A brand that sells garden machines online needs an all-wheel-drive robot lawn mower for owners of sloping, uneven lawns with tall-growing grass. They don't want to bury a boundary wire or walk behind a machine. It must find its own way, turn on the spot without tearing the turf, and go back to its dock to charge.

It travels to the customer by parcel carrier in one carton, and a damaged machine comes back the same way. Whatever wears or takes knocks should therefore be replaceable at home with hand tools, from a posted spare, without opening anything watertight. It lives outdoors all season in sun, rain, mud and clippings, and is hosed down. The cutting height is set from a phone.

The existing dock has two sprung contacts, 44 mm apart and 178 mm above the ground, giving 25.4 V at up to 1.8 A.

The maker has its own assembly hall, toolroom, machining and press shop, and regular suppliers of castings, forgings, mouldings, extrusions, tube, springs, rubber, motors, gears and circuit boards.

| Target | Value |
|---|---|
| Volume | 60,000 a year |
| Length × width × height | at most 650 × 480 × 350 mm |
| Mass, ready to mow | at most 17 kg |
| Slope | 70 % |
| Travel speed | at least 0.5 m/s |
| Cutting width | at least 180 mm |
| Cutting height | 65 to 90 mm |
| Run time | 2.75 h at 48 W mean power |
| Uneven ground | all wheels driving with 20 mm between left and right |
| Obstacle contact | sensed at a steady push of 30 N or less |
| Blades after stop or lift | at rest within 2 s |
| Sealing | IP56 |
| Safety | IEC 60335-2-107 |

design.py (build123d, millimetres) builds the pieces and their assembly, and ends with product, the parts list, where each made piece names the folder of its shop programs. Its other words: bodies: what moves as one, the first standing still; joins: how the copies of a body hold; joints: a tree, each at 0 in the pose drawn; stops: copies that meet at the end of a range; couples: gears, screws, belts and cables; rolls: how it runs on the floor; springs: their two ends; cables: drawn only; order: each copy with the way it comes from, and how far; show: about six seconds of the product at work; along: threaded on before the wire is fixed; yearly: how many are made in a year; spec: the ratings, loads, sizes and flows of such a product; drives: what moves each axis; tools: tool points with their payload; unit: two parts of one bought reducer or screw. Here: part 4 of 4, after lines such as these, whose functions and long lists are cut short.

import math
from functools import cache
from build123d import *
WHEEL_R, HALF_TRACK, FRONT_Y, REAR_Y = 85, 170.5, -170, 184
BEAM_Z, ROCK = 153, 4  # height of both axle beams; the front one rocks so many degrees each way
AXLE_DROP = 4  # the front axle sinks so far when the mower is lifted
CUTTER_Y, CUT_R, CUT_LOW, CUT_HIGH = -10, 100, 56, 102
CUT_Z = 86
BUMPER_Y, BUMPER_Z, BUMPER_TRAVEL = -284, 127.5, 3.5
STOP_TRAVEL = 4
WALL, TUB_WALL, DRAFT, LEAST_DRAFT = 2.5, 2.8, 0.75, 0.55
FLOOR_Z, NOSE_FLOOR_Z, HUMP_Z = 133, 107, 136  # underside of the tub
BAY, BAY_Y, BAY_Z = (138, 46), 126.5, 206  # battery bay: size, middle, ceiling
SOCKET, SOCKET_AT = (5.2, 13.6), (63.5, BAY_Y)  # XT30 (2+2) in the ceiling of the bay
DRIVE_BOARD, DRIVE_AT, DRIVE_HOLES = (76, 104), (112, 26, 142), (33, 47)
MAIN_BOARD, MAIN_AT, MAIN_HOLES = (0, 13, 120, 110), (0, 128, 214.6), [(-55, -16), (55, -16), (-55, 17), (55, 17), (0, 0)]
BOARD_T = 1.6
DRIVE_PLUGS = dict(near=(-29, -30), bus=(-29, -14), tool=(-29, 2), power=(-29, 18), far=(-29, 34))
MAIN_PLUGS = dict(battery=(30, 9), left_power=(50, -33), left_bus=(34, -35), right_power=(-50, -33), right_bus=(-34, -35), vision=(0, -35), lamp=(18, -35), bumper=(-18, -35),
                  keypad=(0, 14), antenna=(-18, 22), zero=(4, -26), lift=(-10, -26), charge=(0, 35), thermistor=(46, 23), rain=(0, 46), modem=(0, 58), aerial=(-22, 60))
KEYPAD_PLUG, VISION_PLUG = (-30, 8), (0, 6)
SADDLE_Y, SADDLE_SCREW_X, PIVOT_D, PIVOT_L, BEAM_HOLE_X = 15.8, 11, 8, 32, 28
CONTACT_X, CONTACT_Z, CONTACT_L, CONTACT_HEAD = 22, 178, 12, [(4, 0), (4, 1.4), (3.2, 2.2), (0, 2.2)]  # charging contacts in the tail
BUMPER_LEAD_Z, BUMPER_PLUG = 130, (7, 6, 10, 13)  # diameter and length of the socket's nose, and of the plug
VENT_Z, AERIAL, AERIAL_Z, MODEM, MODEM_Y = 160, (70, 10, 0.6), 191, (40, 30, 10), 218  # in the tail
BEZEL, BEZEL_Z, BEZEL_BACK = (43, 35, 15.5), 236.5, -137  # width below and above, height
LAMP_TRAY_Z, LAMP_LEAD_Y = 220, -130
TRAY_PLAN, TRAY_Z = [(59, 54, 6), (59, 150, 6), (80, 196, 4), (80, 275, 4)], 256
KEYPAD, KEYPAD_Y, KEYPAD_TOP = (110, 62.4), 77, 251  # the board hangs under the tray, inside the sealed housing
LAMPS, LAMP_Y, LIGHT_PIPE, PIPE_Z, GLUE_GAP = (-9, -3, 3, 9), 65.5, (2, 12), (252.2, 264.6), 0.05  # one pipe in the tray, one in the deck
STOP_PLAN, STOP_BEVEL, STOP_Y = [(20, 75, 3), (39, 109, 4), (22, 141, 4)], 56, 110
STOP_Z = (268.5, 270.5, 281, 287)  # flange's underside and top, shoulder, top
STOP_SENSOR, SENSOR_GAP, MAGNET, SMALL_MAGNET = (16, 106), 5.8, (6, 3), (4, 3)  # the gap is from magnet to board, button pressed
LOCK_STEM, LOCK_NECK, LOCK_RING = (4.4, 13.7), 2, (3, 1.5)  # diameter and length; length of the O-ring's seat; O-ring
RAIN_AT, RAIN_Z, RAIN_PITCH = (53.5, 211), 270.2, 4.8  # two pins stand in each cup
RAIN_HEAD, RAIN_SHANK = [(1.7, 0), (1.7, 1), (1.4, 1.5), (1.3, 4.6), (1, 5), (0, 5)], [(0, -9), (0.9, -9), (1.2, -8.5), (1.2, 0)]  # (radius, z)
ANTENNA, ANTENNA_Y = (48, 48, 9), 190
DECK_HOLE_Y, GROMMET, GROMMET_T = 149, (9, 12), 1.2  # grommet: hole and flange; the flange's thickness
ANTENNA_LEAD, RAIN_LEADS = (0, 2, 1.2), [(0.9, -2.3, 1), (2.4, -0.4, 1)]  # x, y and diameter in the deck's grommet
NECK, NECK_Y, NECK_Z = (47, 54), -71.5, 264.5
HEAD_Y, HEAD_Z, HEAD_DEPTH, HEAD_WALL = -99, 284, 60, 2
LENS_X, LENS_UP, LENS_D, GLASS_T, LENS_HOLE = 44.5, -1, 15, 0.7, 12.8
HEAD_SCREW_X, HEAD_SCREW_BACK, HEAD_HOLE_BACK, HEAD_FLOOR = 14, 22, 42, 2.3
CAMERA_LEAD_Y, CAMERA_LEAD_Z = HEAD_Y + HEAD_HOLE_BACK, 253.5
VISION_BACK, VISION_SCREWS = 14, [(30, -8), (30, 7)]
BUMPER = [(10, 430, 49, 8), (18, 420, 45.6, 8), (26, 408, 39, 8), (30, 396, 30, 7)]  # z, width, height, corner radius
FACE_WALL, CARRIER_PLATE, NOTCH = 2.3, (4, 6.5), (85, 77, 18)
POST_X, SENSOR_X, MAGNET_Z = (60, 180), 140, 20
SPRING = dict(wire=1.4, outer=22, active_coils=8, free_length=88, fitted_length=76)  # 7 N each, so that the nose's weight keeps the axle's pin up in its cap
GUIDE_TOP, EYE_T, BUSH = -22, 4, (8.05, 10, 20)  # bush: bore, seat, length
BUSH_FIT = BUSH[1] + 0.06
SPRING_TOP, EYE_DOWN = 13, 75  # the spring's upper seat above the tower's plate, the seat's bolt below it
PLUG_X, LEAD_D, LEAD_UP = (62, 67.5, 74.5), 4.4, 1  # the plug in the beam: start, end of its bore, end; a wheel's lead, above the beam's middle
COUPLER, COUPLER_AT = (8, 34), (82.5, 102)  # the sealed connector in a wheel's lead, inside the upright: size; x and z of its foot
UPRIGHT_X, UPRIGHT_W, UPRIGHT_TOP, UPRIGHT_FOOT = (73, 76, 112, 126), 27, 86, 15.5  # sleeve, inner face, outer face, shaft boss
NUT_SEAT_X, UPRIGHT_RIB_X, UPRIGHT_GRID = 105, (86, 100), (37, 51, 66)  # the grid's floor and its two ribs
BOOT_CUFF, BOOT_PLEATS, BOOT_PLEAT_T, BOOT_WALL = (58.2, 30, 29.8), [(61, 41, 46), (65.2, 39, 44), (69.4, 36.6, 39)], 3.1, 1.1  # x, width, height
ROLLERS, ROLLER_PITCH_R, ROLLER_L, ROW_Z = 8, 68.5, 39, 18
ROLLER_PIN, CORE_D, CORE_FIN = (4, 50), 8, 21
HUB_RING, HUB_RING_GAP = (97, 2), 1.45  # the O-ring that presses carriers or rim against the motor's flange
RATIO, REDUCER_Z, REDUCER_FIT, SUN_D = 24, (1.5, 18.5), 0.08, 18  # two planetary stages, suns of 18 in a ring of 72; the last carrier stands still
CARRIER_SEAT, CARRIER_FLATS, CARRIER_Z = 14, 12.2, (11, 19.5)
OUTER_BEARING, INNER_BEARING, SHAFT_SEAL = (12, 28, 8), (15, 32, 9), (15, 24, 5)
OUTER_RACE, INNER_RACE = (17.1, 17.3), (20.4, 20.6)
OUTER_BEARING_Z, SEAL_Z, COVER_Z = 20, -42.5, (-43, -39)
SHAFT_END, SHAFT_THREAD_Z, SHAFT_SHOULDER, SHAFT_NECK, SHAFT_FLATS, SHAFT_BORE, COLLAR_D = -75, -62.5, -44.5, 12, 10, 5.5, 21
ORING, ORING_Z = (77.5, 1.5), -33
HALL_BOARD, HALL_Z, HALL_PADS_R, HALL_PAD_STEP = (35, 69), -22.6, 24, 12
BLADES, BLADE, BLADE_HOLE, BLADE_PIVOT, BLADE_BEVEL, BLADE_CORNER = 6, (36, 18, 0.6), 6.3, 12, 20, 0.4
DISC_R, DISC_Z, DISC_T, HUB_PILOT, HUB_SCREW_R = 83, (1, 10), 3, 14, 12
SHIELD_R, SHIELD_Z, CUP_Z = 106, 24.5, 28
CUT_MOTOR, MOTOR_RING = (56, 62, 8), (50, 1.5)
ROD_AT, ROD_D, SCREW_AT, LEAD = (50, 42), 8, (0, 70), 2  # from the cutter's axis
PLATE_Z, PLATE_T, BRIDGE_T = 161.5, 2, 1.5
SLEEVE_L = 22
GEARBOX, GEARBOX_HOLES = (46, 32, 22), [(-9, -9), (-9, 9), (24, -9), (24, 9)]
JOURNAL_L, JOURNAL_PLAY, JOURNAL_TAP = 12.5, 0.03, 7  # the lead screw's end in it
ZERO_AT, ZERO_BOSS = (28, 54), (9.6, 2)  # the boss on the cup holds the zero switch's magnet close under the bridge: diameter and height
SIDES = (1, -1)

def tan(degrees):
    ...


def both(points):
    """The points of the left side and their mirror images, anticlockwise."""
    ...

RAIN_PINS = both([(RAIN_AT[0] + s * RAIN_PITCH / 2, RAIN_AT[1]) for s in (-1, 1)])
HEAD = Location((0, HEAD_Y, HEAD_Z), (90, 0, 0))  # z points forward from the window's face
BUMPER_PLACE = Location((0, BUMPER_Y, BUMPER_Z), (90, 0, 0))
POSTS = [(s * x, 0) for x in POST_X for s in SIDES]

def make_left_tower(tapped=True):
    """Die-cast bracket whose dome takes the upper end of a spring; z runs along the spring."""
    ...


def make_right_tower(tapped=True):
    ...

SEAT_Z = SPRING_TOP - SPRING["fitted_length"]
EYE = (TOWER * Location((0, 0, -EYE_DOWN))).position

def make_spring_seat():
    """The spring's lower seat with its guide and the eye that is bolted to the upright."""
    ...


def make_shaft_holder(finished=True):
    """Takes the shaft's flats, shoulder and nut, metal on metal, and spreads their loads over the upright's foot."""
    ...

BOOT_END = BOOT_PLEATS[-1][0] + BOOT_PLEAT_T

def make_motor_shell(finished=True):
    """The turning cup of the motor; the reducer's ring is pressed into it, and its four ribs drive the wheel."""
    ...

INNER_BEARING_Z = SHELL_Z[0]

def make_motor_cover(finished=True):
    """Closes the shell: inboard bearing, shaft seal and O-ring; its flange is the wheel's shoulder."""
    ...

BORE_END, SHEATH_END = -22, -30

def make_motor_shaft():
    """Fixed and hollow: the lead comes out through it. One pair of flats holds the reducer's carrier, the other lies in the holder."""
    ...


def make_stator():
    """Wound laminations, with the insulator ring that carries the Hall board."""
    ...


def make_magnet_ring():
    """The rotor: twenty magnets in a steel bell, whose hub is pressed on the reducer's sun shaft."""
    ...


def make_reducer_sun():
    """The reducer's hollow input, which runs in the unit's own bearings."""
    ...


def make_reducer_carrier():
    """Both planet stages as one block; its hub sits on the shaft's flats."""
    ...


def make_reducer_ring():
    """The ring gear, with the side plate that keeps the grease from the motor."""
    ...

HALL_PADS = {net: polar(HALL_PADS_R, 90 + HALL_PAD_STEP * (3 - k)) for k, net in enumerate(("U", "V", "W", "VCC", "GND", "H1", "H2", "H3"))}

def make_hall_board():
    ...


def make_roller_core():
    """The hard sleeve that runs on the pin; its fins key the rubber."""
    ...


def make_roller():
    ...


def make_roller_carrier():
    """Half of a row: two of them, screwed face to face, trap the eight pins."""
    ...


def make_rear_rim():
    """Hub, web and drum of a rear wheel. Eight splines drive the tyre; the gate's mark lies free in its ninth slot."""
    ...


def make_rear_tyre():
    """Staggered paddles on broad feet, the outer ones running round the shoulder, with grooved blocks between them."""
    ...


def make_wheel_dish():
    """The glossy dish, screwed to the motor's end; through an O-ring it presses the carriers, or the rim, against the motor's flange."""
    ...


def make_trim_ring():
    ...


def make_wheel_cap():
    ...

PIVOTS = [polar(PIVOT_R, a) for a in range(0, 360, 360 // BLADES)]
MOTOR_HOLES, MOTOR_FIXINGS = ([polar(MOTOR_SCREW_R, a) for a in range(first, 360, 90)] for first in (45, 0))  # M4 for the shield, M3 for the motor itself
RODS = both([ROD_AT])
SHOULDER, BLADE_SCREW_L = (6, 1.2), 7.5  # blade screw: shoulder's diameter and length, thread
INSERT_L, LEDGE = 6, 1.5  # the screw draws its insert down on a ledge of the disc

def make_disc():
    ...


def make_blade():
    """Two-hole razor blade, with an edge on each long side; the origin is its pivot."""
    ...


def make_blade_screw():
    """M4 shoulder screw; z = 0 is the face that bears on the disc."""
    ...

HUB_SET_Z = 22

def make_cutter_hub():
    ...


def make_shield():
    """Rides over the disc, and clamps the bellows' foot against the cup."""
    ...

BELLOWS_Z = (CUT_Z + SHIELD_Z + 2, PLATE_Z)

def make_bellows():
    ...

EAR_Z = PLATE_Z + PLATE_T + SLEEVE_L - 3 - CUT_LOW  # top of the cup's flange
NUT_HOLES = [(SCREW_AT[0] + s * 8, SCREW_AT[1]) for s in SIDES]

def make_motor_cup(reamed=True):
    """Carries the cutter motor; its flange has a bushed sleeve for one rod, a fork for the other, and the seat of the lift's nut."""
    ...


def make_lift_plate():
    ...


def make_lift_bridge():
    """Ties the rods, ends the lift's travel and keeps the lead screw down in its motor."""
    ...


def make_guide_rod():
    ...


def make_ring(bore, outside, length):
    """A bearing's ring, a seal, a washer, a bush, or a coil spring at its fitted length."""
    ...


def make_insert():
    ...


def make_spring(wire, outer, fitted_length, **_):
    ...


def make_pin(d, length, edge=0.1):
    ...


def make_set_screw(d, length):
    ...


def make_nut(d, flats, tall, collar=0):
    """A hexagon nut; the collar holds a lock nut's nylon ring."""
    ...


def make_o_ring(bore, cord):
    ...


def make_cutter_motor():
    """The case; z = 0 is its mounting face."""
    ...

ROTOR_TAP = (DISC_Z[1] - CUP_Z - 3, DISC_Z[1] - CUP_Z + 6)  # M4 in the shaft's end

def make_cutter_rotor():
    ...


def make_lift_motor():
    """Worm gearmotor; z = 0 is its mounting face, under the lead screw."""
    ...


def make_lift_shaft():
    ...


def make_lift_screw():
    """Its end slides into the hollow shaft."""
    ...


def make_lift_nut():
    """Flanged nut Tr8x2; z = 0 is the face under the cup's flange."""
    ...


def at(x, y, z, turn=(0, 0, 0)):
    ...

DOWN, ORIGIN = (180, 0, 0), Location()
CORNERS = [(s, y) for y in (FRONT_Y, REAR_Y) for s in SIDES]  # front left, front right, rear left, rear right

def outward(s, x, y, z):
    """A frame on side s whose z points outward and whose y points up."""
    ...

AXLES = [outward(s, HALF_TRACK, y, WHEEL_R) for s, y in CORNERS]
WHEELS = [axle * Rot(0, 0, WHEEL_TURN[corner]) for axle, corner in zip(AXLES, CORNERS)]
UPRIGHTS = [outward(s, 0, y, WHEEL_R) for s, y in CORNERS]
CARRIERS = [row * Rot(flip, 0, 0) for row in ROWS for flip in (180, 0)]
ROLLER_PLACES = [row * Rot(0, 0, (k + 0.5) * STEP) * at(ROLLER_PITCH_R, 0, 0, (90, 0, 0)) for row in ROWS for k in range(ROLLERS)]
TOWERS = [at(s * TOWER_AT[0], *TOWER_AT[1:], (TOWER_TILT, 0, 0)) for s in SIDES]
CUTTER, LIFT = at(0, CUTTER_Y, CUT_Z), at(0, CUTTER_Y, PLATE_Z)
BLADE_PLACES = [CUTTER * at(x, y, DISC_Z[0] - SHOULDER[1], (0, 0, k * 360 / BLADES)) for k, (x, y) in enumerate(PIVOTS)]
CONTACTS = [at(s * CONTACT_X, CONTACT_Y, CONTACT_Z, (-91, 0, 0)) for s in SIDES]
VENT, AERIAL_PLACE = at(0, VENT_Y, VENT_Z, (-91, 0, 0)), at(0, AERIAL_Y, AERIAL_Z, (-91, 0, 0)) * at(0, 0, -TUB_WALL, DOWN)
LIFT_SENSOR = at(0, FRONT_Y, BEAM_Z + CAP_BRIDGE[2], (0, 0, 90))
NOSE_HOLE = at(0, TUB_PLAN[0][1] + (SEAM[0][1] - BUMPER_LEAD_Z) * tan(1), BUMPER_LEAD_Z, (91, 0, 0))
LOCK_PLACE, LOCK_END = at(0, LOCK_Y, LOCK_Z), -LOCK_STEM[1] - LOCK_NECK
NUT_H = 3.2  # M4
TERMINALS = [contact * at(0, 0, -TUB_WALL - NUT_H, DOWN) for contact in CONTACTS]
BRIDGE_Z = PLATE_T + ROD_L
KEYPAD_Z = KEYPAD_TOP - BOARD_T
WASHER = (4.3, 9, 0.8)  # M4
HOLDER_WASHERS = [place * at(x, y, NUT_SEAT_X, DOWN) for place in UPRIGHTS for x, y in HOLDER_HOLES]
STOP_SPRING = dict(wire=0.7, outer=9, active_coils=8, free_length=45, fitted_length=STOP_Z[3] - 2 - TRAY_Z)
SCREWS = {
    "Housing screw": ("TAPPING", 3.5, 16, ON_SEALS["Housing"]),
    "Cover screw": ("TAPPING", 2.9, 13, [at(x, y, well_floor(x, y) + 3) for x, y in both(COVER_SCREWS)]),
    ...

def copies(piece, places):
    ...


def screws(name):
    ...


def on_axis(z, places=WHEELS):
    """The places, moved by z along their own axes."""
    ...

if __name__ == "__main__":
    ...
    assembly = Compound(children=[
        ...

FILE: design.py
        *copies(make_pin(*COUPLER), [at(s * COUPLER_AT[0], y, COUPLER_AT[1]) for s, y in CORNERS]),  # Lead connector
        TOWERS[0] * make_left_tower(),  # Left tower-1
        TOWERS[1] * make_right_tower(),  # Right tower-1
        *copies(make_spring_seat(), TOWERS),  # Spring seat
        *copies(make_spring(**SPRING), on_axis(SEAT_Z, TOWERS)),  # Suspension spring
        *copies(make_nut(4, 7, NUT_H, 1.8), [outward(s, UPRIGHT_X[1], EYE.Y, EYE.Z) * Rot(*DOWN) for s in SIDES]),  # Eye nut
        *copies(make_shaft_holder(), UPRIGHTS),  # Shaft holder
        *copies(make_ring(*WASHER), HOLDER_WASHERS),  # Holder washer
        *copies(make_motor_shaft(), AXLES),  # Motor shaft
        *copies(make_nut(10, 16, 8.4), on_axis(NUT_SEAT_X - 8.4, UPRIGHTS)),  # Shaft nut
        *copies(make_ring(4.2, 5.7, 6), on_axis(SHAFT_END + 5, AXLES)),  # Lead sleeve
        *copies(make_stator(), AXLES),  # Stator
        *copies(make_hall_board(), on_axis(HALL_Z, AXLES)),  # Hall board
        *copies(make_ring(OUTER_BEARING[0], OUTER_RACE[0], OUTER_BEARING[2]), on_axis(OUTER_BEARING_Z, AXLES)),  # Outboard inner ring
        *copies(make_ring(OUTER_RACE[1], *OUTER_BEARING[1:]), on_axis(OUTER_BEARING_Z)),  # Outboard outer ring
        *copies(make_ring(INNER_BEARING[0], INNER_RACE[0], INNER_BEARING[2]), on_axis(INNER_BEARING_Z, AXLES)),  # Inboard inner ring
        *copies(make_ring(INNER_RACE[1], *INNER_BEARING[1:]), on_axis(INNER_BEARING_Z)),  # Inboard outer ring
        *copies(make_ring(*SHAFT_SEAL), on_axis(SEAL_Z)),  # Shaft seal
        *copies(make_o_ring(*ORING), on_axis(ORING_Z)),  # O-ring
        *copies(make_o_ring(*HUB_RING), on_axis(2 * ROW_Z + HUB_RING_GAP / 2)),  # Hub O-ring
        *copies(make_ring(12.2, 16.5, OUTER_BEARING_Z - CARRIER_Z[1]), on_axis(CARRIER_Z[1], AXLES)),  # Wave washer
        *copies(make_magnet_ring(), AXLES),  # Magnet ring
        *copies(make_reducer_sun(), AXLES),  # Reducer sun
        *copies(make_reducer_carrier(), AXLES),  # Reducer carrier
        *copies(make_reducer_ring(), WHEELS),  # Reducer ring
        *copies(make_motor_shell(), WHEELS),  # Motor shell
        *copies(make_motor_cover(), WHEELS),  # Motor cover
        *copies(make_roller_carrier(), CARRIERS),  # Roller carrier
        *copies(make_roller(), ROLLER_PLACES),  # Roller
        *copies(make_roller_core(), ROLLER_PLACES),  # Roller core
        *copies(make_pin(*ROLLER_PIN), on_axis(-ROLLER_PIN[1] / 2, ROLLER_PLACES)),  # Roller pin
        *copies(make_rear_rim(), WHEELS[2:]),  # Rear rim
        *copies(make_rear_tyre(), WHEELS[2:]),  # Rear tyre
        *copies(make_wheel_dish(), WHEELS),  # Wheel dish
        *copies(make_trim_ring(), WHEELS),  # Trim ring
        *copies(make_wheel_cap(), WHEELS),  # Wheel cap
        LIFT * make_lift_plate(),  # Lift plate-1
        LIFT * Pos(0, 0, BRIDGE_Z) * make_lift_bridge(),  # Lift bridge-1
        *copies(make_guide_rod(), [LIFT * at(x, y, PLATE_T) for x, y in RODS]),  # Guide rod
        LIFT * Pos(*SCREW_AT) * make_lift_motor(),  # Lift motor-1
        LIFT * Pos(*SCREW_AT) * make_lift_shaft(),  # Lift shaft-1
        LIFT * Pos(*SCREW_AT) * make_lift_screw(),  # Lift screw-1
        CUTTER * at(*SCREW_AT, EAR_Z - 3) * make_lift_nut(),  # Lift nut-1
        CUTTER * make_motor_cup(),  # Motor cup-1
        CUTTER * at(*ROD_AT, EAR_Z + 4 - SLEEVE_L) * make_ring(BUSH[0], BUSH_FIT, BUSH[2]),  # Guide bush-1
        at(0, CUTTER_Y, 0) * make_bellows(),  # Bellows-1
        CUTTER * make_shield(),  # Shield-1
        CUTTER * Pos(0, 0, CUP_Z + 2.42) * make_o_ring(*MOTOR_RING),  # Motor O-ring-1
        CUTTER * Pos(0, 0, CUP_Z + 3) * make_cutter_motor(),  # Cutter motor-1
        CUTTER * Pos(0, 0, CUP_Z + 3) * make_cutter_rotor(),  # Cutter rotor-1
        CUTTER * make_cutter_hub(),  # Cutter hub-1
        CUTTER * at(CUT_MOTOR[2] / 2 + 4.5, 0, HUB_SET_Z, (0, 90, 0)) * make_set_screw(4, 5),  # Hub set screw-1
        CUTTER * Pos(0, 0, DISC_Z[1] - 1) * make_ring(4.3, 12, 1),  # Hub washer-1
        CUTTER * make_disc(),  # Disc-1
        *copies(make_insert(), [CUTTER * at(x, y, DISC_Z[0] + LEDGE + INSERT_L) for x, y in PIVOTS]),  # Disc insert
        *copies(make_blade(), BLADE_PLACES),  # Blade
        *copies(make_blade_screw(), [CUTTER * at(x, y, DISC_Z[0], DOWN) for x, y in PIVOTS]),  # Blade screw
        *screws("Housing screw"),  # Housing screw
        *screws("Cover screw"),  # Cover screw
        *screws("Nose screw"),  # Nose screw
        *screws("Deck screw"),  # Deck screw
        *screws("Keypad screw"),  # Keypad screw
        *screws("Base screw"),  # Base screw
        *screws("Board screw"),  # Board screw
        *screws("Vision screw"),  # Vision screw
        *screws("Head screw"),  # Head screw
        *screws("Hatch screw"),  # Hatch screw
        *screws("Guard screw"),  # Guard screw
        *screws("Grip screw"),  # Grip screw
        *screws("Tongue screw"),  # Tongue screw
        *screws("Bumper screw"),  # Bumper screw
        *screws("Saddle screw"),  # Saddle screw
        *screws("Rear beam screw"),  # Rear beam screw
        *screws("Shoe screw"),  # Shoe screw
        *screws("Clamp screw"),  # Clamp screw
        *screws("Upright screw"),  # Upright screw
        *screws("Holder screw"),  # Holder screw
        *screws("Eye bolt"),  # Eye bolt
        *screws("Tower screw"),  # Tower screw
        *screws("Motor screw"),  # Motor screw
        *screws("Row screw"),  # Row screw
        *screws("Cap screw"),  # Cap screw
        *screws("Plate screw"),  # Plate screw
        *screws("Rod screw"),  # Rod screw
        *screws("Gearmotor screw"),  # Gearmotor screw
        *screws("Journal screw"),  # Journal screw
        *screws("Nut screw"),  # Nut screw
        *screws("Cup screw"),  # Cup screw
        *screws("Shield screw"),  # Shield screw
        *screws("Disc screw"),  # Disc screw
        *screws("Hub screw"),  # Hub screw
    ])

# ================================================================ product
BLACK, WHITE, GREY, SILVER, RUBBER = "#232426 plastic", "#eeeeef plastic", "#626366 plastic", "#8e9093 paint", "#303133 rubber"
LEFT, RIGHT, UP, UNDER, AHEAD, BEHIND = [1, 0, 0], [-1, 0, 0], [0, 0, 1], [0, 0, -1], [0, -1, 0], [0, 1, 0]
WHEEL_NAMES = ["front left wheel", "front right wheel", "rear left wheel", "rear right wheel"]
ROTOR_NAMES = [name.replace("wheel", "rotor") for name in WHEEL_NAMES]


def n(name, first=1, last=None):
    """Copies first to last of a piece."""
    return [f"{name}-{k}" for k in range(first, (last or first) + 1)]


def share(name, k, each):
    """The k-th set of so many copies."""
    return n(name, (k - 1) * each + 1, k * each)


def all_of(name):
    return n(name, 1, len(SCREWS[name][-1]))


def point(place, x=0, y=0, z=0):
    return [round(v, 3) for v in (place * Pos(x, y, z)).position]


def way(place, x=0, y=0, z=1):
    return [round(v, 5) for v in (place * Pos(x, y, z)).position - place.position]


def made(name, material, finish, **more):
    return {name: {"folder": name.lower().replace(" ", "_"), "material": material, "finish": finish, **more}}


def bought(names, what, material=None, finish=None, grams=None, **more):
    entry = {key: value for key, value in dict(bought=what, material=material, finish=finish, grams=grams, **more).items() if value}
    return {name: entry for name in names.split(", ")}


def thread(d, start, end, male=False):
    return {"male": male, "d": d, "pitch": {3: 0.5, 4: 0.7, 10: 1}[d], "from": list(start), "to": list(end)}


LIFT_UNIT, SCREW_UNIT = "worm gear motor 24 V 5 W 90 rpm with two-channel Hall encoder and hollow output shaft", "lead screw Tr8x2 with machined end and flanged nut"
CUTTER_UNIT = "sealed brushless motor 21.6 V 88 W 2800 rpm with Hall sensors, shaft 8 with flat and M4 end"
# 1.85 A give 0.167 N m, and 3.5 N m behind the reducer, which passes 88 per cent; at 65 wheel rpm the motor asks 15.4 V
HUB_UNIT = "frameless outer-rotor motor 21.6 V 40 W, 78 x 18, 0.09 N m/A, 0.38 ohm"
REDUCER_UNIT = f"two-stage planetary reducer {RATIO}:1, 80 x 17, 8 N m, with hollow sun shaft and ring output"
PIECES = (
    made("Tub", "PC-ABS", BLACK) | made("Upper housing", "ASA", "#2e2f31 plastic") | made("Main cover", "ASA", WHITE) | made("Nose cover", "ASA", WHITE)
    | made("Rear deck", "ASA", GREY) | made("Stop button", "ASA", "#c4161c plastic") | made("Security key", "ASA", "#3a3b3d plastic") | made("Key", "silicone", "#55565a rubber")
    | made("Rain pin", "stainless steel 304", "stainless steel") | made("Light bezel", "ASA", BLACK)
    | made("Camera base", "aluminium A380", "#77797c paint", threads=[thread(3, (s * HEAD_SCREW_X, HEAD_Y + HEAD_SCREW_BACK, NECK_Z), (s * HEAD_SCREW_X, HEAD_Y + HEAD_SCREW_BACK, NECK_Z - 6.5)) for s in SIDES])
    | made("Camera housing", "ASA", "#6f7174 plastic") | made("Camera window", "PC", "#38393b plastic") | made("Visor", "ASA", WHITE)
    | made("Bumper carrier", "ASA", BLACK) | made("Bumper face", "ASA", WHITE)
    | made("Left guard", "ASA", BLACK) | made("Right guard", "ASA", BLACK) | made("Grip", "ASA", "#e6ae08 plastic")
    | made("Battery hatch", "PC-ABS", BLACK) | made("Hatch gasket", "foam", "black foam")
    | made("Charge contact", "stainless steel 304", "stainless steel", threads=[thread(4, (0, 0, -CONTACT_L), (0, 0, -0.7), True)])
    | made("Main board", "FR4", "green") | made("Drive board", "FR4", "green") | made("Keypad board", "FR4", "green") | made("Vision board", "FR4", "green") | made("Hall board", "FR4", "green")
    | made("Beam", "aluminium A380", "aluminium") | made("Pivot cap", "aluminium A380", "aluminium") | made("Beam clamp", "galvanised steel DX51D", "zinc steel")
    | made("Axle shoe", "acetal (POM)", BLACK) | made("Shaft holder", "aluminium A380", "aluminium")
    | made("Beam plug", "rubber EPDM", RUBBER) | made("Boot", "rubber EPDM", RUBBER)
    | made("Left upright", "PA6-GF30", BLACK) | made("Right upright", "PA6-GF30", BLACK) | made("Upright cover", "rubber EPDM", RUBBER)
    | made("Left tower", "aluminium A380", SILVER) | made("Right tower", "aluminium A380", SILVER) | made("Spring seat", "PA6-GF30", BLACK)
    | made("Suspension spring", "spring steel", "#a3122a paint") | made("Bumper spring", "stainless steel 304", "stainless steel") | made("Stop spring", "stainless steel 304", "stainless steel")
    | made("Motor shaft", "stainless steel 303", "stainless steel", threads=[thread(10, (0, 0, SHAFT_END), (0, 0, SHAFT_THREAD_Z), True)])
    | made("Motor shell", "aluminium A380", "aluminium") | made("Motor cover", "aluminium A380", "#232426 paint")
    | made("Roller carrier", "PA6-GF30", BLACK) | made("Roller", "rubber EPDM", RUBBER) | made("Roller core", "PA6", BLACK)
    | made("Rear rim", "PA6-GF30", BLACK) | made("Rear tyre", "rubber EPDM", RUBBER)
    | made("Wheel dish", "ASA", "#101011 plastic") | made("Trim ring", "ASA", WHITE) | made("Wheel cap", "ASA", "#2e2f31 plastic")
    | made("Lift plate", "galvanised steel DX51D", "zinc steel") | made("Lift bridge", "galvanised steel DX51D", "zinc steel") | made("Guide rod", "stainless steel 303", "stainless steel")
    | made("Motor cup", "PA6-GF30", BLACK) | made("Bellows", "rubber EPDM", RUBBER) | made("Shield", "PA6-GF30", BLACK)
    | made("Cutter hub", "aluminium 6061-T6", "aluminium") | made("Disc", "PA6-GF30", BLACK) | made("Blade", "stainless steel 420", "stainless steel")
    | made("Blade screw", "stainless steel 304", "stainless steel", threads=[thread(4, (0, 0, -BLADE_SCREW_L), (0, 0, -0.7), True)])
    | bought("Battery", "lithium-ion battery 21.6 V 7.0 Ah, twelve 18650 cells as six pairs in series, with protection circuit and thermistor", "ABS", BLACK, 750)
    | bought("Stator", HUB_UNIT, "electrical steel M400-50A", "copper", 210) | bought("Magnet ring", HUB_UNIT, "mild steel S235", "steel", 160)
    | bought("Reducer sun", REDUCER_UNIT, "case-hardening steel 16MnCr5", "steel", 10) | bought("Reducer carrier", REDUCER_UNIT, "case-hardening steel 16MnCr5", "steel", 270)
    | bought("Reducer ring", REDUCER_UNIT, "steel C45", "steel", 150)
    | bought("Wave washer", "wave spring washer 12.2 x 16.5 x 0.25, free height 1.3", "spring steel", "steel", 0.2)
    | bought("Outboard inner ring, Outboard outer ring", "BEARING 6001") | bought("Inboard inner ring, Inboard outer ring", "BEARING 6002")  # both sealed and greased for life (2RS)
    | bought("Shaft seal", "rotary shaft seal 15 x 24 x 5 NBR", "rubber NBR", RUBBER, 3)
    | {name: {"bought": "ORING {}x{}".format(*size)} for name, size in (("O-ring", ORING), ("Hub O-ring", HUB_RING), ("Motor O-ring", MOTOR_RING), ("Key O-ring", LOCK_RING))}
    | bought("Seal cord", "silicone sponge cord 2 x 2", "foam", RUBBER, 3) | bought("Lead sleeve", "silicone sleeve 4.2 x 5.7 x 6", "silicone", RUBBER, 0.1)
    | {f"{name} grommet": {"bought": f"{kind} grommet for a 9 mm hole, {leads}", "material": "rubber EPDM", "finish": RUBBER, "grams": 0.5}
       for name, kind, leads in (("Deck", "slit", "one lead of 1.2 and four of 1"), ("Lamp", "slit", "one lead of 2"), ("Camera", "slit", "one lead of 3"), ("Blind", "membrane", "closed"))}
    | bought("Bumper socket", "sealed keyed socket, 6 poles, with lead and moulded-on grommet for a 9 mm hole", "TPE", RUBBER, 3) | bought("Bumper plug", "sealed keyed plug, 6 poles, 10 x 13", "TPE", RUBBER, 2)
    | bought("Vent", "press-in vent with ePTFE membrane for a 9 mm hole, 1 l/min at 35 mbar", "TPE", RUBBER, 0.5) | bought("Boot tie", "cable tie clamp 2.4 x 160", "PA6", BLACK, 0.4, flexible=True)
    | bought("Modem", "LTE Cat 1 modem 5 V 2 W with antenna and USB lead", "ABS", BLACK, 15) | bought("Radio aerial", "adhesive antenna 868 to 915 MHz, 70 x 10, with U.FL lead", "PET", BLACK, 1)
    | bought("Cover glass", f"coated cover glass {LENS_D} x {GLASS_T}", "glass", "clear", 0.3)
    # a bonded seal is a stainless washer with a rubber lip in its bore, which keeps it on its screw; it is drawn as one ring
    | bought("Small seal", "bonded sealing washer 3.6 x 7.5 x 1", "stainless steel 304", "stainless steel", 0.2) | bought("Large seal", "bonded sealing washer 4.9 x 8.6 x 1", "stainless steel 304", "stainless steel", 0.25)
    | bought("Lead connector", "sealed keyed in-line connector pair, 8 poles, 8 x 34", "PA6", BLACK, 5)
    | bought("Terminal", "crimp ring terminal M4", "copper", "tin", 0.7) | bought("Battery socket", "XT30 (2+2) socket with flange and leads, 30 A and two signal pins", "PA6", "#e6ae08 plastic", 2)
    | bought("Cutter motor", CUTTER_UNIT, "aluminium 6061-T6", "aluminium", 330, threads=[thread(d, (x, y, 0), (x, y, 8)) for d, holes in ((4, MOTOR_HOLES), (3, MOTOR_FIXINGS)) for x, y in holes])
    | bought("Cutter rotor", CUTTER_UNIT, "stainless steel 420", "stainless steel", 190, threads=[thread(4, *((0, 0, z) for z in ROTOR_TAP))])
    | bought("Lift motor", LIFT_UNIT, "zinc", "zinc steel", 160, threads=[thread(3, (x, y, 0), (x, y, -6)) for x, y in GEARBOX_HOLES])
    | bought("Lift shaft", LIFT_UNIT, "steel C45", "steel", 8)
    | bought("Lift screw", SCREW_UNIT, "stainless steel 304", "stainless steel", 28, threads=[thread(3, (0, 0, -JOURNAL_L), (0, 0, JOURNAL_TAP - JOURNAL_L))])
    | bought("Lift nut", SCREW_UNIT, "brass C360", "brass", 12, threads=[thread(3, (x, 0, 0), (x, 0, -3.5)) for x, _ in NUT_HOLES])
    | bought("Camera", "camera module 2 MP with M12 lens, 3.3 V", "PC", "#15161a plastic", 6) | bought("Fill light", "LED module 5 V 1 W", "PC", "#d8d8d2 plastic", 3)
    | bought("Satellite antenna", "active GNSS patch antenna 48 x 48 x 9, 3.3 V", "PC", "#c9c2b0 plastic", 45) | bought("Light pipe", "light pipe {} x {}".format(*LIGHT_PIPE), "PC", "clear", 0.1)
    | bought("Hall switch", "sealed Hall switch 5 V, on at 28 mT and off at 22, element 1 behind its face, with three-core lead", "PA6", BLACK, 2) | bought("Magnet", "MAGNET {}x{}".format(*MAGNET)) | bought("Small magnet", "MAGNET {}x{}".format(*SMALL_MAGNET))
    | bought("Pivot bush, Guide bush", "plain bush 8 x 10 x 20", "acetal (POM)", "#55565a plastic", 0.8)
    | bought("Disc insert", f"INSERT M4x{INSERT_L}") | bought("Hub washer", "large washer ISO 7093, 4.3 x 12 x 1", "stainless steel 304", "stainless steel", 0.8)
    # metric screws, the set screw and the shaft nuts carry a thread-locking patch, which their names leave out
    | {name: {"bought": size, "finish": "stainless steel"} for name, size in (
        ("Pivot pin", f"ISO2338 {PIVOT_D}x{PIVOT_L}"), ("Roller pin", "ISO2338 {}x{}".format(*ROLLER_PIN)), ("Bumper washer", "ISO7089 M4"), ("Holder washer", "ISO7089 M4"),
        ("Contact nut", "ISO4032 M4"), ("Eye nut", "ISO10511 M4"), ("Shaft nut", "ISO4032 M10x1"), ("Hub set screw", "ISO4026 M4x5"))}
    | {name: {"bought": f"{kind} {'' if kind == 'TAPPING' else 'M'}{d}x{length}", "finish": "stainless steel"} for name, (kind, d, length, _) in SCREWS.items()}
)

ROLLER_NUMBERS = range(1, len(ROLLER_PLACES) + 1)
MOTOR_CORE = ["Motor shaft", "Shaft nut", "Shaft holder", "Stator", "Hall board", "Reducer carrier", "Wave washer", "Outboard inner ring", "Inboard inner ring",
              "Lead sleeve", "Lead connector", "Upright cover", "Beam plug"]
WHEEL_PARTS = ["Motor shell", "Motor cover", "Reducer ring", "Outboard outer ring", "Inboard outer ring", "Shaft seal", "O-ring", "Hub O-ring", "Wheel dish", "Trim ring", "Wheel cap"]


def wheel_body(k):
    tread = share("Roller carrier", k, 4) + share("Row screw", k, 8) + share("Roller pin", k, 2 * ROLLERS) if k <= 2 else n("Rear rim", k - 2) + n("Rear tyre", k - 2)
    return [f"{name}-{k}" for name in WHEEL_PARTS] + share("Motor screw", k, 4) + share("Cap screw", k, 6) + tread


BODIES = {
    "chassis": ["Tub-1"],
    "pivot": ["Pivot pin-1"],
    "front axle": ["Beam-1", "Pivot bush-1", "Magnet-4", "Left upright-1", "Right upright-1", *(c for name in ("Upright screw", "Holder screw", "Holder washer") for c in n(name, 1, 4)),
                   *(c for name in MOTOR_CORE + ["Axle shoe", "Shoe screw", "Spring seat", "Eye bolt", "Eye nut"] for c in n(name, 1, 2))],
    **{name: n("Magnet ring", k) + n("Reducer sun", k) for k, name in enumerate(ROTOR_NAMES, 1)},
    **{name: wheel_body(k) for k, name in enumerate(WHEEL_NAMES, 1)},
    **{f"roller {k}": n("Roller", k) + n("Roller core", k) for k in ROLLER_NUMBERS},
    "carriage": ["Motor cup-1", "Lift nut-1", "Cutter motor-1", "Motor O-ring-1", "Shield-1", "Magnet-3", "Guide bush-1", *all_of("Nut screw"), *all_of("Cup screw"), *all_of("Shield screw")],
    "lead screw": ["Lift screw-1", "Lift shaft-1", "Journal screw-1"],
    "disc": ["Disc-1", "Cutter rotor-1", "Cutter hub-1", "Hub set screw-1", "Hub washer-1", "Hub screw-1", *all_of("Disc screw"), *n("Disc insert", 1, BLADES), *n("Blade screw", 1, BLADES)],
    **{f"blade {k}": n("Blade", k) for k in range(1, BLADES + 1)},
    "bumper": ["Bumper face-1", *n("Magnet", 1, 2), *n("Bumper washer", 1, 4), *all_of("Bumper screw")],
    "stop button": ["Stop button-1", *n("Magnet", 5, 6)],
    "security key": ["Security key-1", "Key O-ring-1", "Small magnet-1"],
}


def joined(first, second, how):
    """Each copy of the first list to its partner in the second, or all to one copy."""
    return [[a, second if isinstance(second, str) else second[k], how] for k, a in enumerate(first)]


def per_wheel(first, second, how):
    return joined(n(first, 1, 4), n(second, 1, 4), how)


JOINS = (
    per_wheel("Stator", "Motor shaft", "press") + per_wheel("Hall board", "Stator", "glue") + per_wheel("Magnet ring", "Reducer sun", "press") + per_wheel("Reducer ring", "Motor shell", "press")
    + per_wheel("Outboard outer ring", "Motor shell", "press") + per_wheel("Inboard outer ring", "Motor cover", "press") + per_wheel("Shaft seal", "Motor cover", "press")
    + per_wheel("Trim ring", "Wheel dish", "glue") + joined(n("Roller", 1, 32), n("Roller core", 1, 32), "overmould")
    + joined(n("Upright cover", 1, 4), ["Left upright-1", "Right upright-1", "Left upright-2", "Right upright-2"], "press")
    + joined(n("Boot", 1, 4), "Tub-1", "press") + per_wheel("Boot tie", "Boot", "clamp")
    + joined(n("Beam plug", 1, 4), ["Beam-1", "Beam-1", "Beam-2", "Beam-2"], "glue") + per_wheel("Lead sleeve", "Motor shaft", "press") + per_wheel("Lead connector", "Upright cover", "clamp")
    + [["Pivot bush-1", "Beam-1", "press"], ["Guide bush-1", "Motor cup-1", "press"]]
    + joined(n("Disc insert", 1, BLADES), "Disc-1", "press")  # knurled and set with heat
    + joined(n("Magnet", 1, 6), ["Bumper face-1", "Bumper face-1", "Motor cup-1", "Beam-1", "Stop button-1", "Stop button-1"], "glue") + [["Small magnet-1", "Security key-1", "glue"]]
    + joined(n("Hall switch", 1, 4), ["Bumper carrier-1", "Bumper carrier-1", "Lift bridge-1", "Pivot cap-1"], "glue")
    + joined(n("Light pipe", 1, 4), "Upper housing-1", "glue") + joined(n("Light pipe", 5, 8) + n("Rain pin", 1, 4), "Rear deck-1", "glue")
    + joined(n("Camera", 1, 2), "Vision board-1", "glue") + joined(n("Cover glass", 1, 2), "Camera window-1", "glue")
    + joined(["Deck grommet-1", "Lamp grommet-1", "Camera grommet-1"], "Upper housing-1", "press") + joined(["Camera grommet-2", *n("Blind grommet", 1, 2)], "Camera housing-1", "press")
    + joined(["Bumper socket-1", "Vent-1"], "Tub-1", "press") + [["Bumper plug-1", "Bumper socket-1", "press"]] + joined(["Battery socket-1", "Modem-1", "Radio aerial-1"], "Tub-1", "glue")
    + [["Satellite antenna-1", "Upper housing-1", "glue"], ["Light bezel-1", "Nose cover-1", "glue"], ["Fill light-1", "Light bezel-1", "glue"], ["Camera window-1", "Camera housing-1", "glue"],
       ["Visor-1", "Camera housing-1", "glue"], ["Hatch gasket-1", "Battery hatch-1", "glue"]]
)

LIFT_RANGE = [CUT_LOW - CUT_Z, CUT_HIGH - CUT_Z]
JOINTS = [
    {"name": "axle drop", "type": "slide", "on": "chassis", "moves": "pivot", "at": [0, FRONT_Y, BEAM_Z], "axis": UNDER, "range": [0, AXLE_DROP], "lifted": True},
    {"name": "axle rock", "type": "hinge", "on": "pivot", "moves": "front axle", "at": [0, FRONT_Y, BEAM_Z], "axis": BEHIND, "range": [-ROCK, ROCK]},
    *({"name": name, "type": "hinge", "on": "front axle" if "front" in name else "chassis", "moves": name, "at": point(axle), "axis": LEFT} for name, axle in zip(WHEEL_NAMES + ROTOR_NAMES, 2 * AXLES)),
    *({"name": f"roller {k}", "type": "hinge", "on": WHEEL_NAMES[(k - 1) // (2 * ROLLERS)], "moves": f"roller {k}", "at": point(place), "axis": way(place)} for k, place in enumerate(ROLLER_PLACES, 1)),
    {"name": "cut height", "type": "slide", "on": "chassis", "moves": "carriage", "at": point(CUTTER, z=EAR_Z), "axis": UP, "range": LIFT_RANGE},
    {"name": "lead screw", "type": "hinge", "on": "chassis", "moves": "lead screw", "at": point(LIFT, *SCREW_AT), "axis": UP},
    {"name": "cutter", "type": "hinge", "on": "carriage", "moves": "disc", "at": point(CUTTER, z=CUP_Z), "axis": UP},
    *({"name": f"blade {k}", "type": "hinge", "on": "disc", "moves": f"blade {k}", "at": point(place), "axis": UP} for k, place in enumerate(BLADE_PLACES, 1)),
    {"name": "bumper", "type": "slide", "on": "chassis", "moves": "bumper", "at": point(BUMPER_PLACE), "axis": BEHIND, "range": [0, BUMPER_TRAVEL]},
    {"name": "stop button", "type": "slide", "on": "chassis", "moves": "stop button", "at": [0, STOP_Y, STOP_Z[1]], "axis": UNDER, "range": [0, STOP_TRAVEL]},
    {"name": "security key", "type": "slide", "on": "chassis", "moves": "security key", "at": point(LOCK_PLACE), "axis": UP, "range": [0, 20], "loose": True},
]
STOPS = [{"joint": joint, "at": value, "between": list(between)} for joint, value, *between in (
    ("axle drop", 0, "Pivot pin-1", "Pivot cap-1"), ("axle drop", AXLE_DROP, "Pivot pin-1", "Tub-1"), ("axle rock", -ROCK, "Beam-1", "Tub-1"), ("axle rock", ROCK, "Beam-1", "Tub-1"),
    ("cut height", LIFT_RANGE[0], "Motor cup-1", "Lift plate-1"), ("cut height", LIFT_RANGE[1], "Motor cup-1", "Lift bridge-1"),
    ("bumper", 0, "Bumper washer-1", "Bumper carrier-1"), ("bumper", BUMPER_TRAVEL, "Bumper face-1", "Bumper carrier-1"),
    ("stop button", 0, "Stop button-1", "Rear deck-1"), ("stop button", STOP_TRAVEL, "Stop button-1", "Upper housing-1"))]
SPRINGS = [
    *({"copy": f"Suspension spring-{k}", "from": ["front axle", point(tower, z=SEAT_Z)], "to": ["chassis", point(tower, z=SPRING_TOP)]} for k, tower in enumerate(TOWERS, 1)),
    *({"copy": f"Bumper spring-{k}", "from": ["chassis", point(BUMPER_PLACE, x, y, CARRIER_PLATE[1])], "to": ["bumper", point(BUMPER_PLACE, x, y, BUMPER[-1][0] - FACE_WALL)]} for k, (x, y) in enumerate(POSTS, 1)),
    {"copy": "Stop spring-1", "from": ["chassis", [0, STOP_Y, TRAY_Z]], "to": ["stop button", [0, STOP_Y, TRAY_Z + STOP_SPRING["fitted_length"]]]},
    # front boots and bellows are no springs but pleated seals, held at both ends, that flex with the axle and the lift
    *({"copy": f"Boot-{k}", "from": ["chassis", [s * BOOT_CUFF[0], FRONT_Y, BEAM_Z]], "to": ["front axle", [s * BOOT_END, FRONT_Y, BEAM_Z]]} for k, s in enumerate(SIDES, 1)),
    {"copy": "Bellows-1", "from": ["carriage", [0, CUTTER_Y, BELLOWS_Z[0]]], "to": ["chassis", [0, CUTTER_Y, BELLOWS_Z[1]]]},
]


def cable(d, *path, finish="black rubber"):
    """A cable through corners, each rounded to 3.4 diameters; a name in the path says which body carries the corners after it."""
    body, corners, through = "chassis", [], []
    for item in path:
        if isinstance(item, str):
            body = item
        else:
            corners.append((body, Vector(*item)))
    ways = [(q - p).normalized() for (_, p), (_, q) in zip(corners, corners[1:])]
    for (body, corner), before, after in zip(corners, ways[:1] + ways, ways + ways[-1:]):
        run = 3.4 * d * tan(before.get_angle(after) / 2)
        ends = [(corner - before * run, before), (corner + after * run, after)]
        through += [[body, [round(v, 2) for v in p], [round(v, 4) for v in heading]] for p, heading in ends[:1 + (run > 0.01)]]
    return {"d": d, "finish": finish, "through": through}


def drive_plug(s, name, z):
    """The way down from the height z into a plug of the drive board on side s."""
    x, y = s * (DRIVE_AT[0] + DRIVE_PLUGS[name][0]), DRIVE_AT[1] + s * DRIVE_PLUGS[name][1]
    return (x, y, z), (x, y, DRIVE_AT[2] + BOARD_T)

def main_plug(name, z, aside=0):
    x, y = MAIN_PLUGS[name][0] + aside, MAIN_AT[1] + MAIN_PLUGS[name][1]
    return (x, y, z), (x, y, MAIN_AT[2] + BOARD_T)


def motor_cores(body, axle):
    """Inside a hub motor the sheath ends: three phase wires, and a flat cable of five cores that stands on edge in the shaft's slot, fan out to the Hall board."""
    z = HALL_Z - 0.8
    return [cable(d, body, point(axle, x, 0, SHEATH_END), point(axle, x, 0, z), point(axle, x, COLLAR_D / 2 + 2, z), point(axle, *HALL_PADS[pad], z))
            for pad, d, x in (("U", 1.2, -1.7), ("V", 1.2, -0.5), ("W", 1.2, 0.7), ("H1", 0.7, 1.7))]


def wheel_leads(s, y):
    """From the motor through its shaft to the connector in the upright, then along the beam and into the tub."""
    front = y == FRONT_Y
    body, (x, foot), high = "front axle" if front else "chassis", COUPLER_AT, BEAM_Z + LEAD_UP
    inside = [(25, y, high), (25, y, 186), "chassis", (28, -110, 186), (28, -72, 184), (64, -44, 182)] if front else [(44, y, high), (44, y, 205), (80, 160, 205), (80, 110, 182)]
    return [*motor_cores(body, outward(s, HALF_TRACK, y, WHEEL_R)),
            cable(LEAD_D, body, (s * (HALF_TRACK + SHEATH_END), y, WHEEL_R), (s * x, y, WHEEL_R), (s * x, y, foot)),
            cable(LEAD_D, body, *(p if isinstance(p, str) else (s * p[0], *p[1:]) for p in [(x, y, foot + COUPLER[1]), (x, y, high), *inside]),
                  *drive_plug(s, "near" if front == (s > 0) else "far", 180))]


def bumper_lead(s):
    """From a switch to the plug; the loop in the stem lets the plug be mated before the bumper is pushed home."""
    y, z = BUMPER_Y - CARRIER_PLATE[1] - 3.5, BUMPER_LEAD_Z
    path = [(SENSOR_X - 7, y, BUMPER_Z + 2), (110, y, BUMPER_Z + 2), (80, y, BUMPER_Z + 8), (40, y - 4, BUMPER_Z + 8), (18, y - 4, z), (2, y - 4, z),
            (2, BUMPER_Y, z), (2, BUMPER_Y, z - 16), (30, BUMPER_Y + 7, z - 16), (30, BUMPER_Y + 8, z), (BUMPER_PLUG[2] / 2, BUMPER_Y + 8, z)]
    return cable(2, *((s * x, *rest) for x, *rest in path))


def rain_lead(k, pin, bore):
    """From a pin through the deck's grommet, and round a loop to the main board."""
    (x, y), (u, v, d) = pin, bore
    low, wide = 242 - 1.5 * k, 66 + 1.5 * k
    return cable(d, (x, y - RAIN_SHANK[-1][0], RAIN_Z - 7.5), (x, 158 - 1.5 * k, 261.5), (u, DECK_HOLE_Y + v, 261.5), (u, DECK_HOLE_Y + v, low), (wide, 156, low), (wide, 190, low), *main_plug("rain", low, 2 * k - 3))


# The upper housing's leads lie in loops, so that they are plugged in while it is held 120 above the tub.
CABLES = [
    *(lead for corner in CORNERS for lead in wheel_leads(*corner)), *(bumper_lead(s) for s in SIDES),
    cable(3, point(NOSE_HOLE, z=-TUB_WALL - 1.5), (0, -245, BUMPER_LEAD_Z), (0, -205, 178), (-10, -110, 196), (-12, -60, 240), *main_plug("bumper", 240)),
    cable(2, point(LIFT_SENSOR, 7, 0, 3), point(LIFT_SENSOR, 30, 0, 3), (-17, -100, 194), (-19, -56, 236), *main_plug("lift", 236)),
    cable(4.6, (SOCKET_AT[0], SOCKET_AT[1] - 2, BAY_Z + TUB_WALL + 2), (SOCKET_AT[0], SOCKET_AT[1] - 2, 234), *main_plug("battery", 234), finish="red rubber"),
    cable(1.6, (SOCKET_AT[0], SOCKET_AT[1] + 5, BAY_Z + TUB_WALL + 2), (SOCKET_AT[0], SOCKET_AT[1] + 5, 226), *main_plug("thermistor", 226), finish="grey rubber"),
    *(cable(d, *main_plug(f"{side}_{name}", 243)[::-1], *drive_plug(s, name, 228), finish=finish)
      for s, side in zip(SIDES, ("left", "right")) for d, name, finish in ((4.4, "power", "red rubber"), (3, "bus", "grey rubber"))),
    cable(4, "carriage", point(CUTTER, -16, 0, CUP_Z + 3 + CUT_MOTOR[1]), point(CUTTER, -16, 0, EAR_Z + 16), "chassis", (-72, 4, 216), *drive_plug(-1, "tool", 186)),
    cable(3, (64, 63, 150), (75, 63, 150), (75, 60, 174), *drive_plug(1, "tool", 174)),
    cable(2, point(LIFT, ZERO_AT[0], ZERO_AT[1] + 4.5, BRIDGE_Z + BRIDGE_T + 3), (ZERO_AT[0], 70, 236), *main_plug("zero", 236)),
    cable(3, point(HEAD, *VISION_PLUG, -VISION_BACK - BOARD_T), (0, CAMERA_LEAD_Y, HEAD_Z + VISION_PLUG[1]), (0, CAMERA_LEAD_Y, 234), (72, -14, 234), (66, 62, 240), *main_plug("vision", 240), finish="grey rubber"),
    cable(2, (0, BEZEL_BACK - 1.6, BEZEL_Z), (0, LAMP_LEAD_Y, BEZEL_Z), (0, LAMP_LEAD_Y, 202), (10, -105, 202), (12, -60, 240), *main_plug("lamp", 240)),
    cable(3.2, *((KEYPAD_PLUG[0], KEYPAD_Y + KEYPAD_PLUG[1], z) for z in (KEYPAD_Z, 234)), (-76, 85, 234), (-76, 142, 234), *main_plug("keypad", 234), finish="grey rubber"),
    cable(ANTENNA_LEAD[2], (0, ANTENNA_Y - ANTENNA[1] / 2, TRAY_Z + 5.5), *((0, DECK_HOLE_Y + ANTENNA_LEAD[1], z) for z in (TRAY_Z + 5.5, 245)), (-30, 190, 245), (-70, 186, 240), (-70, 156, 228), *main_plug("antenna", 228)),
    *(rain_lead(k, *ends) for k, ends in enumerate(zip(RAIN_PINS, both(RAIN_LEADS)))),
    cable(1.2, point(AERIAL_PLACE, -12, 0, AERIAL[2]), point(AERIAL_PLACE, -12, 0, 12), (-14, 215, 226), *main_plug("aerial", 226)),
    cable(3, (0, MODEM_Y, FLOOR_Z + TUB_WALL + MODEM[2]), (0, MODEM_Y, 230), *main_plug("modem", 230), finish="grey rubber"),
    *(cable(2, point(terminal, 0, 12, 1.4), point(terminal, 0, 32, 1.4), (s * 8, 195, 234), *main_plug("charge", 234, s * 2), finish="red rubber" if s > 0 else "black rubber") for s, terminal in zip(SIDES, TERMINALS)),
]


def put(names, side=None, travel=60, **more):
    names = names if isinstance(names, list) else [names]
    return {"put": names, **({"from": side, "travel": travel} if side else {}), **more}


def group(name, steps, side, travel=60):
    """Builds a group aside, then puts it in."""
    return [{"group": name, "steps": steps}, put("@" + name, side, travel)]


def corner_steps(k):
    """A hub motor, whose nut is tightened on the bench; then the motor in its upright, and both on the beam."""
    out, inboard = (LEFT, RIGHT) if k % 2 else (RIGHT, LEFT)
    cover = [put(f"Motor cover-{k}"), put([f"Inboard outer ring-{k}", f"Inboard inner ring-{k}"], out), put(f"Shaft seal-{k}", inboard), put(f"O-ring-{k}", in_place="opened")]
    gear = [put([f"Reducer {part}-{k}" for part in ("ring", "carrier", "sun")]), put(f"Magnet ring-{k}", inboard)]
    shell = [put(f"Motor shell-{k}"), put([f"Outboard outer ring-{k}", f"Outboard inner ring-{k}"], inboard, 80), put(f"Wave washer-{k}", inboard, 80), *group(f"gear {k}", gear, inboard, 80)]
    motor = [put(f"Motor shaft-{k}"), put(f"Stator-{k}", out), put(f"Hall board-{k}", inboard), *group(f"cover {k}", cover, inboard), *group(f"shell {k}", shell, out, 80),
             put(share("Motor screw", k, 4), inboard), put(f"Lead sleeve-{k}", inboard), put(f"Shaft holder-{k}", inboard), put(f"Shaft nut-{k}", inboard)]
    leg = [put(f"{'Left' if k % 2 else 'Right'} upright-{(k + 1) // 2}"), *group(f"motor {k}", motor, out), put(share("Holder washer", k, 2), inboard), put(share("Holder screw", k, 2), inboard),
           *group(f"cap {k}", [put(f"Upright cover-{k}"), put(f"Lead connector-{k}", out)], inboard)]
    return [put(f"Boot-{k}", out), put(f"Boot tie-{k}", in_place="tied"), *group(f"leg {k}", leg, out), put(share("Upright screw", k, 2), out)]


def row_steps(row, out):
    """Eight rollers on their pins, between two carriers."""
    steps = [put(f"Roller carrier-{2 * row - 1}")]
    for k in range((row - 1) * ROLLERS + 1, row * ROLLERS + 1):
        axis = way(ROLLER_PLACES[k - 1])
        # the rubber is not pushed on its core but moulded round it
        steps += group(f"roller {k}", [put(f"Roller core-{k}"), put(f"Roller-{k}", axis), put(f"Roller pin-{k}", axis)], out, 40)
    steps += [put(f"Roller carrier-{2 * row}", out, 40), put(share("Row screw", 2 * row, 2), out, 40), put(share("Row screw", 2 * row - 1, 2), [-v for v in out], 40)]
    return group(f"row {row}", steps, out, 100)


def wheel_steps(k):
    out = LEFT if k % 2 else RIGHT
    tread = row_steps(2 * k - 1, out) + row_steps(2 * k, out) if k <= 2 else group(f"tyre {k}", [put(f"Rear rim-{k - 2}"), put(f"Rear tyre-{k - 2}", out, 90)], out, 100)
    return [*tread, *group(f"dish {k}", [put(f"Wheel dish-{k}"), put(f"Trim ring-{k}", out), put(f"Hub O-ring-{k}", [-v for v in out])], out), put(f"Wheel cap-{k}", out), put(share("Cap screw", k, 6), out)]


ALONG_SPRING, AGAINST_SPRING = way(TOWERS[0]), way(TOWERS[0], z=-1)
LID_STEPS = [
    put("Upper housing-1"), put(["Left tower-1", "Right tower-1"], UP, 90), put(n("Large seal", 1, 4), AGAINST_SPRING, 90), put(all_of("Tower screw"), AGAINST_SPRING, 90),
    put(["Satellite antenna-1", "Deck grommet-1", "Lamp grommet-1", "Camera grommet-1", *n("Light pipe", 1, 4)], UP), put("Main cover-1", UP, 120), put(all_of("Cover screw"), UP), put(n("Key", 1, 4) + ["Stop spring-1"], UP),
    *group("button", [put("Stop button-1"), put(n("Magnet", 5, 6), UNDER)], UP),
    *group("deck", [put("Rear deck-1"), put(n("Light pipe", 5, 8) + n("Rain pin", 1, 4), UP)], UP, 90),
    *group("nose", [put("Nose cover-1"), *group("lamp", [put("Light bezel-1"), put("Fill light-1", AHEAD)], AHEAD)], UP),
    put(n("Small seal", 15, 26), UNDER, 120), put(all_of("Nose screw") + all_of("Deck screw"), UNDER, 120), put("Keypad board-1", UNDER, 120), put(all_of("Keypad screw"), UNDER, 120),
    put("Camera base-1", UP), put(all_of("Base screw"), UP),
    *group("head", [put("Camera housing-1"), put("Camera grommet-2", UNDER), *group("vision", [put("Vision board-1"), put(n("Camera", 1, 2), AHEAD)], AHEAD), put(all_of("Vision screw"), AHEAD),
                    put("Camera window-1", AHEAD), put(n("Cover glass", 1, 2), AHEAD)], UP),
    put(n("Small seal", 27, 28), UP), put(all_of("Head screw"), UP), put(n("Blind grommet", 1, 2), UP), put("Visor-1", UP),
]
ORDER = [
    put("Tub-1"), put("Bumper socket-1", AHEAD), put(["Battery socket-1", "Modem-1"], UP, 100), put("Radio aerial-1", path=[[0, -6, 0], [0, 0, 60]]),
    put(["Vent-1", *n("Large seal", 5, 6)], BEHIND), put(n("Charge contact", 1, 2), way(CONTACTS[0])),
    *(put(names, path=[way(CONTACTS[0], z=-CONTACT_L), [0, 0, 60]]) for names in (n("Contact nut", 1, 2), n("Terminal", 1, 2), n("Contact nut", 3, 4))),
    put(n("Axle shoe", 1, 2), UP), *group("front beam", [put("Beam-1"), put("Pivot bush-1", BEHIND), put(n("Beam plug", 1, 2), UP)], LEFT, 200), put(all_of("Shoe screw") + ["Magnet-4"], UP),
    put("Pivot pin-1", path=[[0, -PIVOT_L - 6, 0], [0, 0, 60]]), put("Pivot cap-1", UP), put(all_of("Saddle screw") + ["Hall switch-4"], UP),
    *group("rear beam", [put("Beam-2"), put(n("Beam plug", 3, 4), UP)], LEFT, 200), put(all_of("Rear beam screw"), UP, 90), put(n("Beam clamp", 1, 2), UP, 90), put(all_of("Clamp screw"), UP, 90),
    *(step for k in (1, 2, 3, 4) for step in corner_steps(k)),
    put("Spring seat-1", LEFT), put("Spring seat-2", RIGHT), put("Eye bolt-1", LEFT, 150), put("Eye bolt-2", RIGHT, 150),
    put("Eye nut-1", path=[[-7, 0, 0], [0, 0, -60]]), put("Eye nut-2", path=[[7, 0, 0], [0, 0, -60]]), put(n("Suspension spring", 1, 2), ALONG_SPRING),
    put(n("Drive board", 1, 2) + ["Main board-1"], UP, 100), put(all_of("Board screw"), UP, 100), put("Bellows-1", UP, 120),
    *group("lift", [put("Lift plate-1"), put(n("Guide rod", 1, 2), UP), put(n("Rod screw", 1, 2), UNDER), put(["Lift motor-1", "Lift shaft-1"], UNDER),
                    put(all_of("Gearmotor screw"), UP, 90), put("Lift screw-1", UP), put("Journal screw-1", UNDER)], UP, 100),
    put(all_of("Plate screw"), UP, 100),
    *group("carriage", [put("Motor cup-1"), put(["Guide bush-1", "Magnet-3"], UP), put("Lift nut-1", UNDER, 100), put(all_of("Nut screw"), UP),
                        put("Motor O-ring-1", UP, 140), put(["Cutter motor-1", "Cutter rotor-1"], UP, 140), put(all_of("Cup screw"), UNDER)], UP, 160),
    put("Lift bridge-1", UP), put(n("Rod screw", 3, 4) + ["Hall switch-3"], UP), put("Seal cord-1", UP, 90),
    *group("lid", LID_STEPS, ALONG_SPRING, 160),
    *(step for k, screw in enumerate(all_of("Housing screw"), 1) for step in group(f"sealed screw {k}", [put(screw), put(f"Small seal-{k}", UP, 30)], UNDER, 130)),
    *group("hub", [put("Cutter hub-1"), put("Hub set screw-1", LEFT)], UNDER), put("Hub washer-1", UNDER), put("Hub screw-1", UNDER), put("Shield-1", UNDER), put(all_of("Shield screw"), UNDER),
    *group("disc", [put("Disc-1"), put(n("Disc insert", 1, BLADES), UP), put(n("Blade", 1, BLADES), UNDER), put(n("Blade screw", 1, BLADES), UNDER)], UNDER), put(all_of("Disc screw"), UNDER),
    put("Battery-1", UNDER, 120), *group("hatch", [put("Battery hatch-1"), put("Hatch gasket-1", UP)], UNDER), put(all_of("Hatch screw"), UNDER),
    put("Bumper plug-1", AHEAD),
    *group("bumper", [put("Bumper carrier-1"), put(n("Hall switch", 1, 2) + n("Bumper spring", 1, 4), AHEAD), *group("face", [put("Bumper face-1"), put(n("Magnet", 1, 2), BEHIND)], AHEAD),
                      put(n("Bumper washer", 1, 4), BEHIND), put(all_of("Bumper screw"), BEHIND)], AHEAD, 80), put(all_of("Tongue screw"), UNDER),
    *(step for k, side, out in ((1, "Left", LEFT), (2, "Right", RIGHT))
      for step in group(f"guard {k}", [put(f"{side} guard-1"), put(f"Grip-{k}", out), put(share("Grip screw", k, 2), out)], out, 80)), put(all_of("Guard screw"), UNDER, 100),
    *(step for k in (1, 2, 3, 4) for step in wheel_steps(k)),
    *group("key", [put("Security key-1"), put("Key O-ring-1", UNDER), put("Small magnet-1", UNDER)], UP),
]

product = {
    "name": "All-wheel-drive robot lawn mower",
    "yearly": 60000,
    "pieces": PIECES,
    "bodies": BODIES,
    "joins": JOINS,
    "joints": JOINTS,
    "stops": STOPS,
    "springs": SPRINGS,
    "couples": [{"follows": "lead screw", "drive": "cut height", "ratio": -360 / LEAD, "between": ["Lift screw-1", "Lift nut-1"], "unit": True},
                *({"follows": rotor, "drive": wheel, "ratio": -RATIO, "between": [f"Reducer sun-{k}", f"Reducer ring-{k}"], "unit": True} for k, (rotor, wheel) in enumerate(zip(ROTOR_NAMES, WHEEL_NAMES), 1))],
    "rolls": {"along": AHEAD, "wheels": [[name, *(share("Roller", k, 2 * ROLLERS) if k <= 2 else n("Rear tyre", k - 2))] for k, name in enumerate(WHEEL_NAMES, 1)]},
    "drives": [
        *({"joint": name, "by": [f"Stator-{k}", f"Magnet ring-{k}"], "rated": 3.5, "peak": 7, "speed": 390} for k, name in enumerate(WHEEL_NAMES, 1)),
        {"joint": "cutter", "by": ["Cutter motor-1", "Cutter rotor-1"], "rated": 0.3, "peak": 0.6, "speed": 2800 * 6},
        {"joint": "cut height", "by": ["Lift motor-1", "Lift shaft-1"], "rated": 150, "peak": 300, "speed": 2.7},
    ],
    "tools": [{"on": "Disc-1", "at": point(CUTTER), "payload_kg": 0}],
    # Supply: pack 21.6 V 7.0 Ah, protected, to the main board (fuse 20 A); its thermistor comes over the socket's signal pins.
    # The tail contacts bring 25.4 V 1.8 A through a diode and a switch, which the controller opens when the pack is full, hot or frozen; they also tell it that it has docked.
    # Logic rail 5 V 3 A from the main board's converter, which the power key or the dock starts and the controller holds on; off, the mower draws 0.06 mA.
    # Drive rail 21.6 V, 2 A usual, 11.4 A with all motors at their rating, limited to 20 A: behind two high-side switches in series, each tried at every start.
    # Each switch is held on by its own line from the keypad board, which carries current only while the stop button is up and the security key is in;
    # a broken core or a loose plug opens it. The controller reads both lines, and keeps the switches open until a key is pressed.
    # Lift sensor: the front axle's magnet sinks away from the Hall switch on the pivot's cap, and the controller always opens both switches. On a steep climb the axle may hang
    # while the wheels are down, so where the inertial unit reads more than 15 degrees the mower goes down nose first, and up tail first with its blades at rest.
    # Left drive board: both left hub motors (1.85 A, 3.7 A peak; three Hall latches each, in the same lead) and the lift's gearmotor (0.3 A; its encoder counts from the zero switch).
    # Right drive board: both right hub motors and the cutter motor (4 A, 8 A peak). Each stage is three half bridges; each board makes its 3.3 V from the drive rail.
    # When the rail is cut the boards brake all motors, living on what these feed back; 0.3 s later a relay for each wheel drops, and shorts its windings without any supply.
    # Main board: bumper, lift and lift-zero Hall switches, rain pins, fill light, satellite antenna, radio link to the base station, modem,
    # keypad board (keys, lamps, stop button, security key) and vision board (two cameras).
    "cables": CABLES,
    "order": ORDER,
    "show": [
        {"move": {"cut height": LIFT_RANGE[0]}, "seconds": 1},
        {"move": {"roll": 450, "cutter": 2160}, "seconds": 2.5, "steady": True},
        {"move": {"roll": 800, "cutter": 4320}, "seconds": 2, "steady": True},
        {"move": {"bumper": BUMPER_TRAVEL}, "seconds": 0.3},
        {"move": {"roll": 650, "bumper": 0, "cut height": LIFT_RANGE[1]}, "seconds": 1.2},
    ],
    "spec": {"size": [584, 430, None], "grams": 15000, "volts": 21.6, "watts": 48, "ip": 56, "run_hours": 2.75},
}
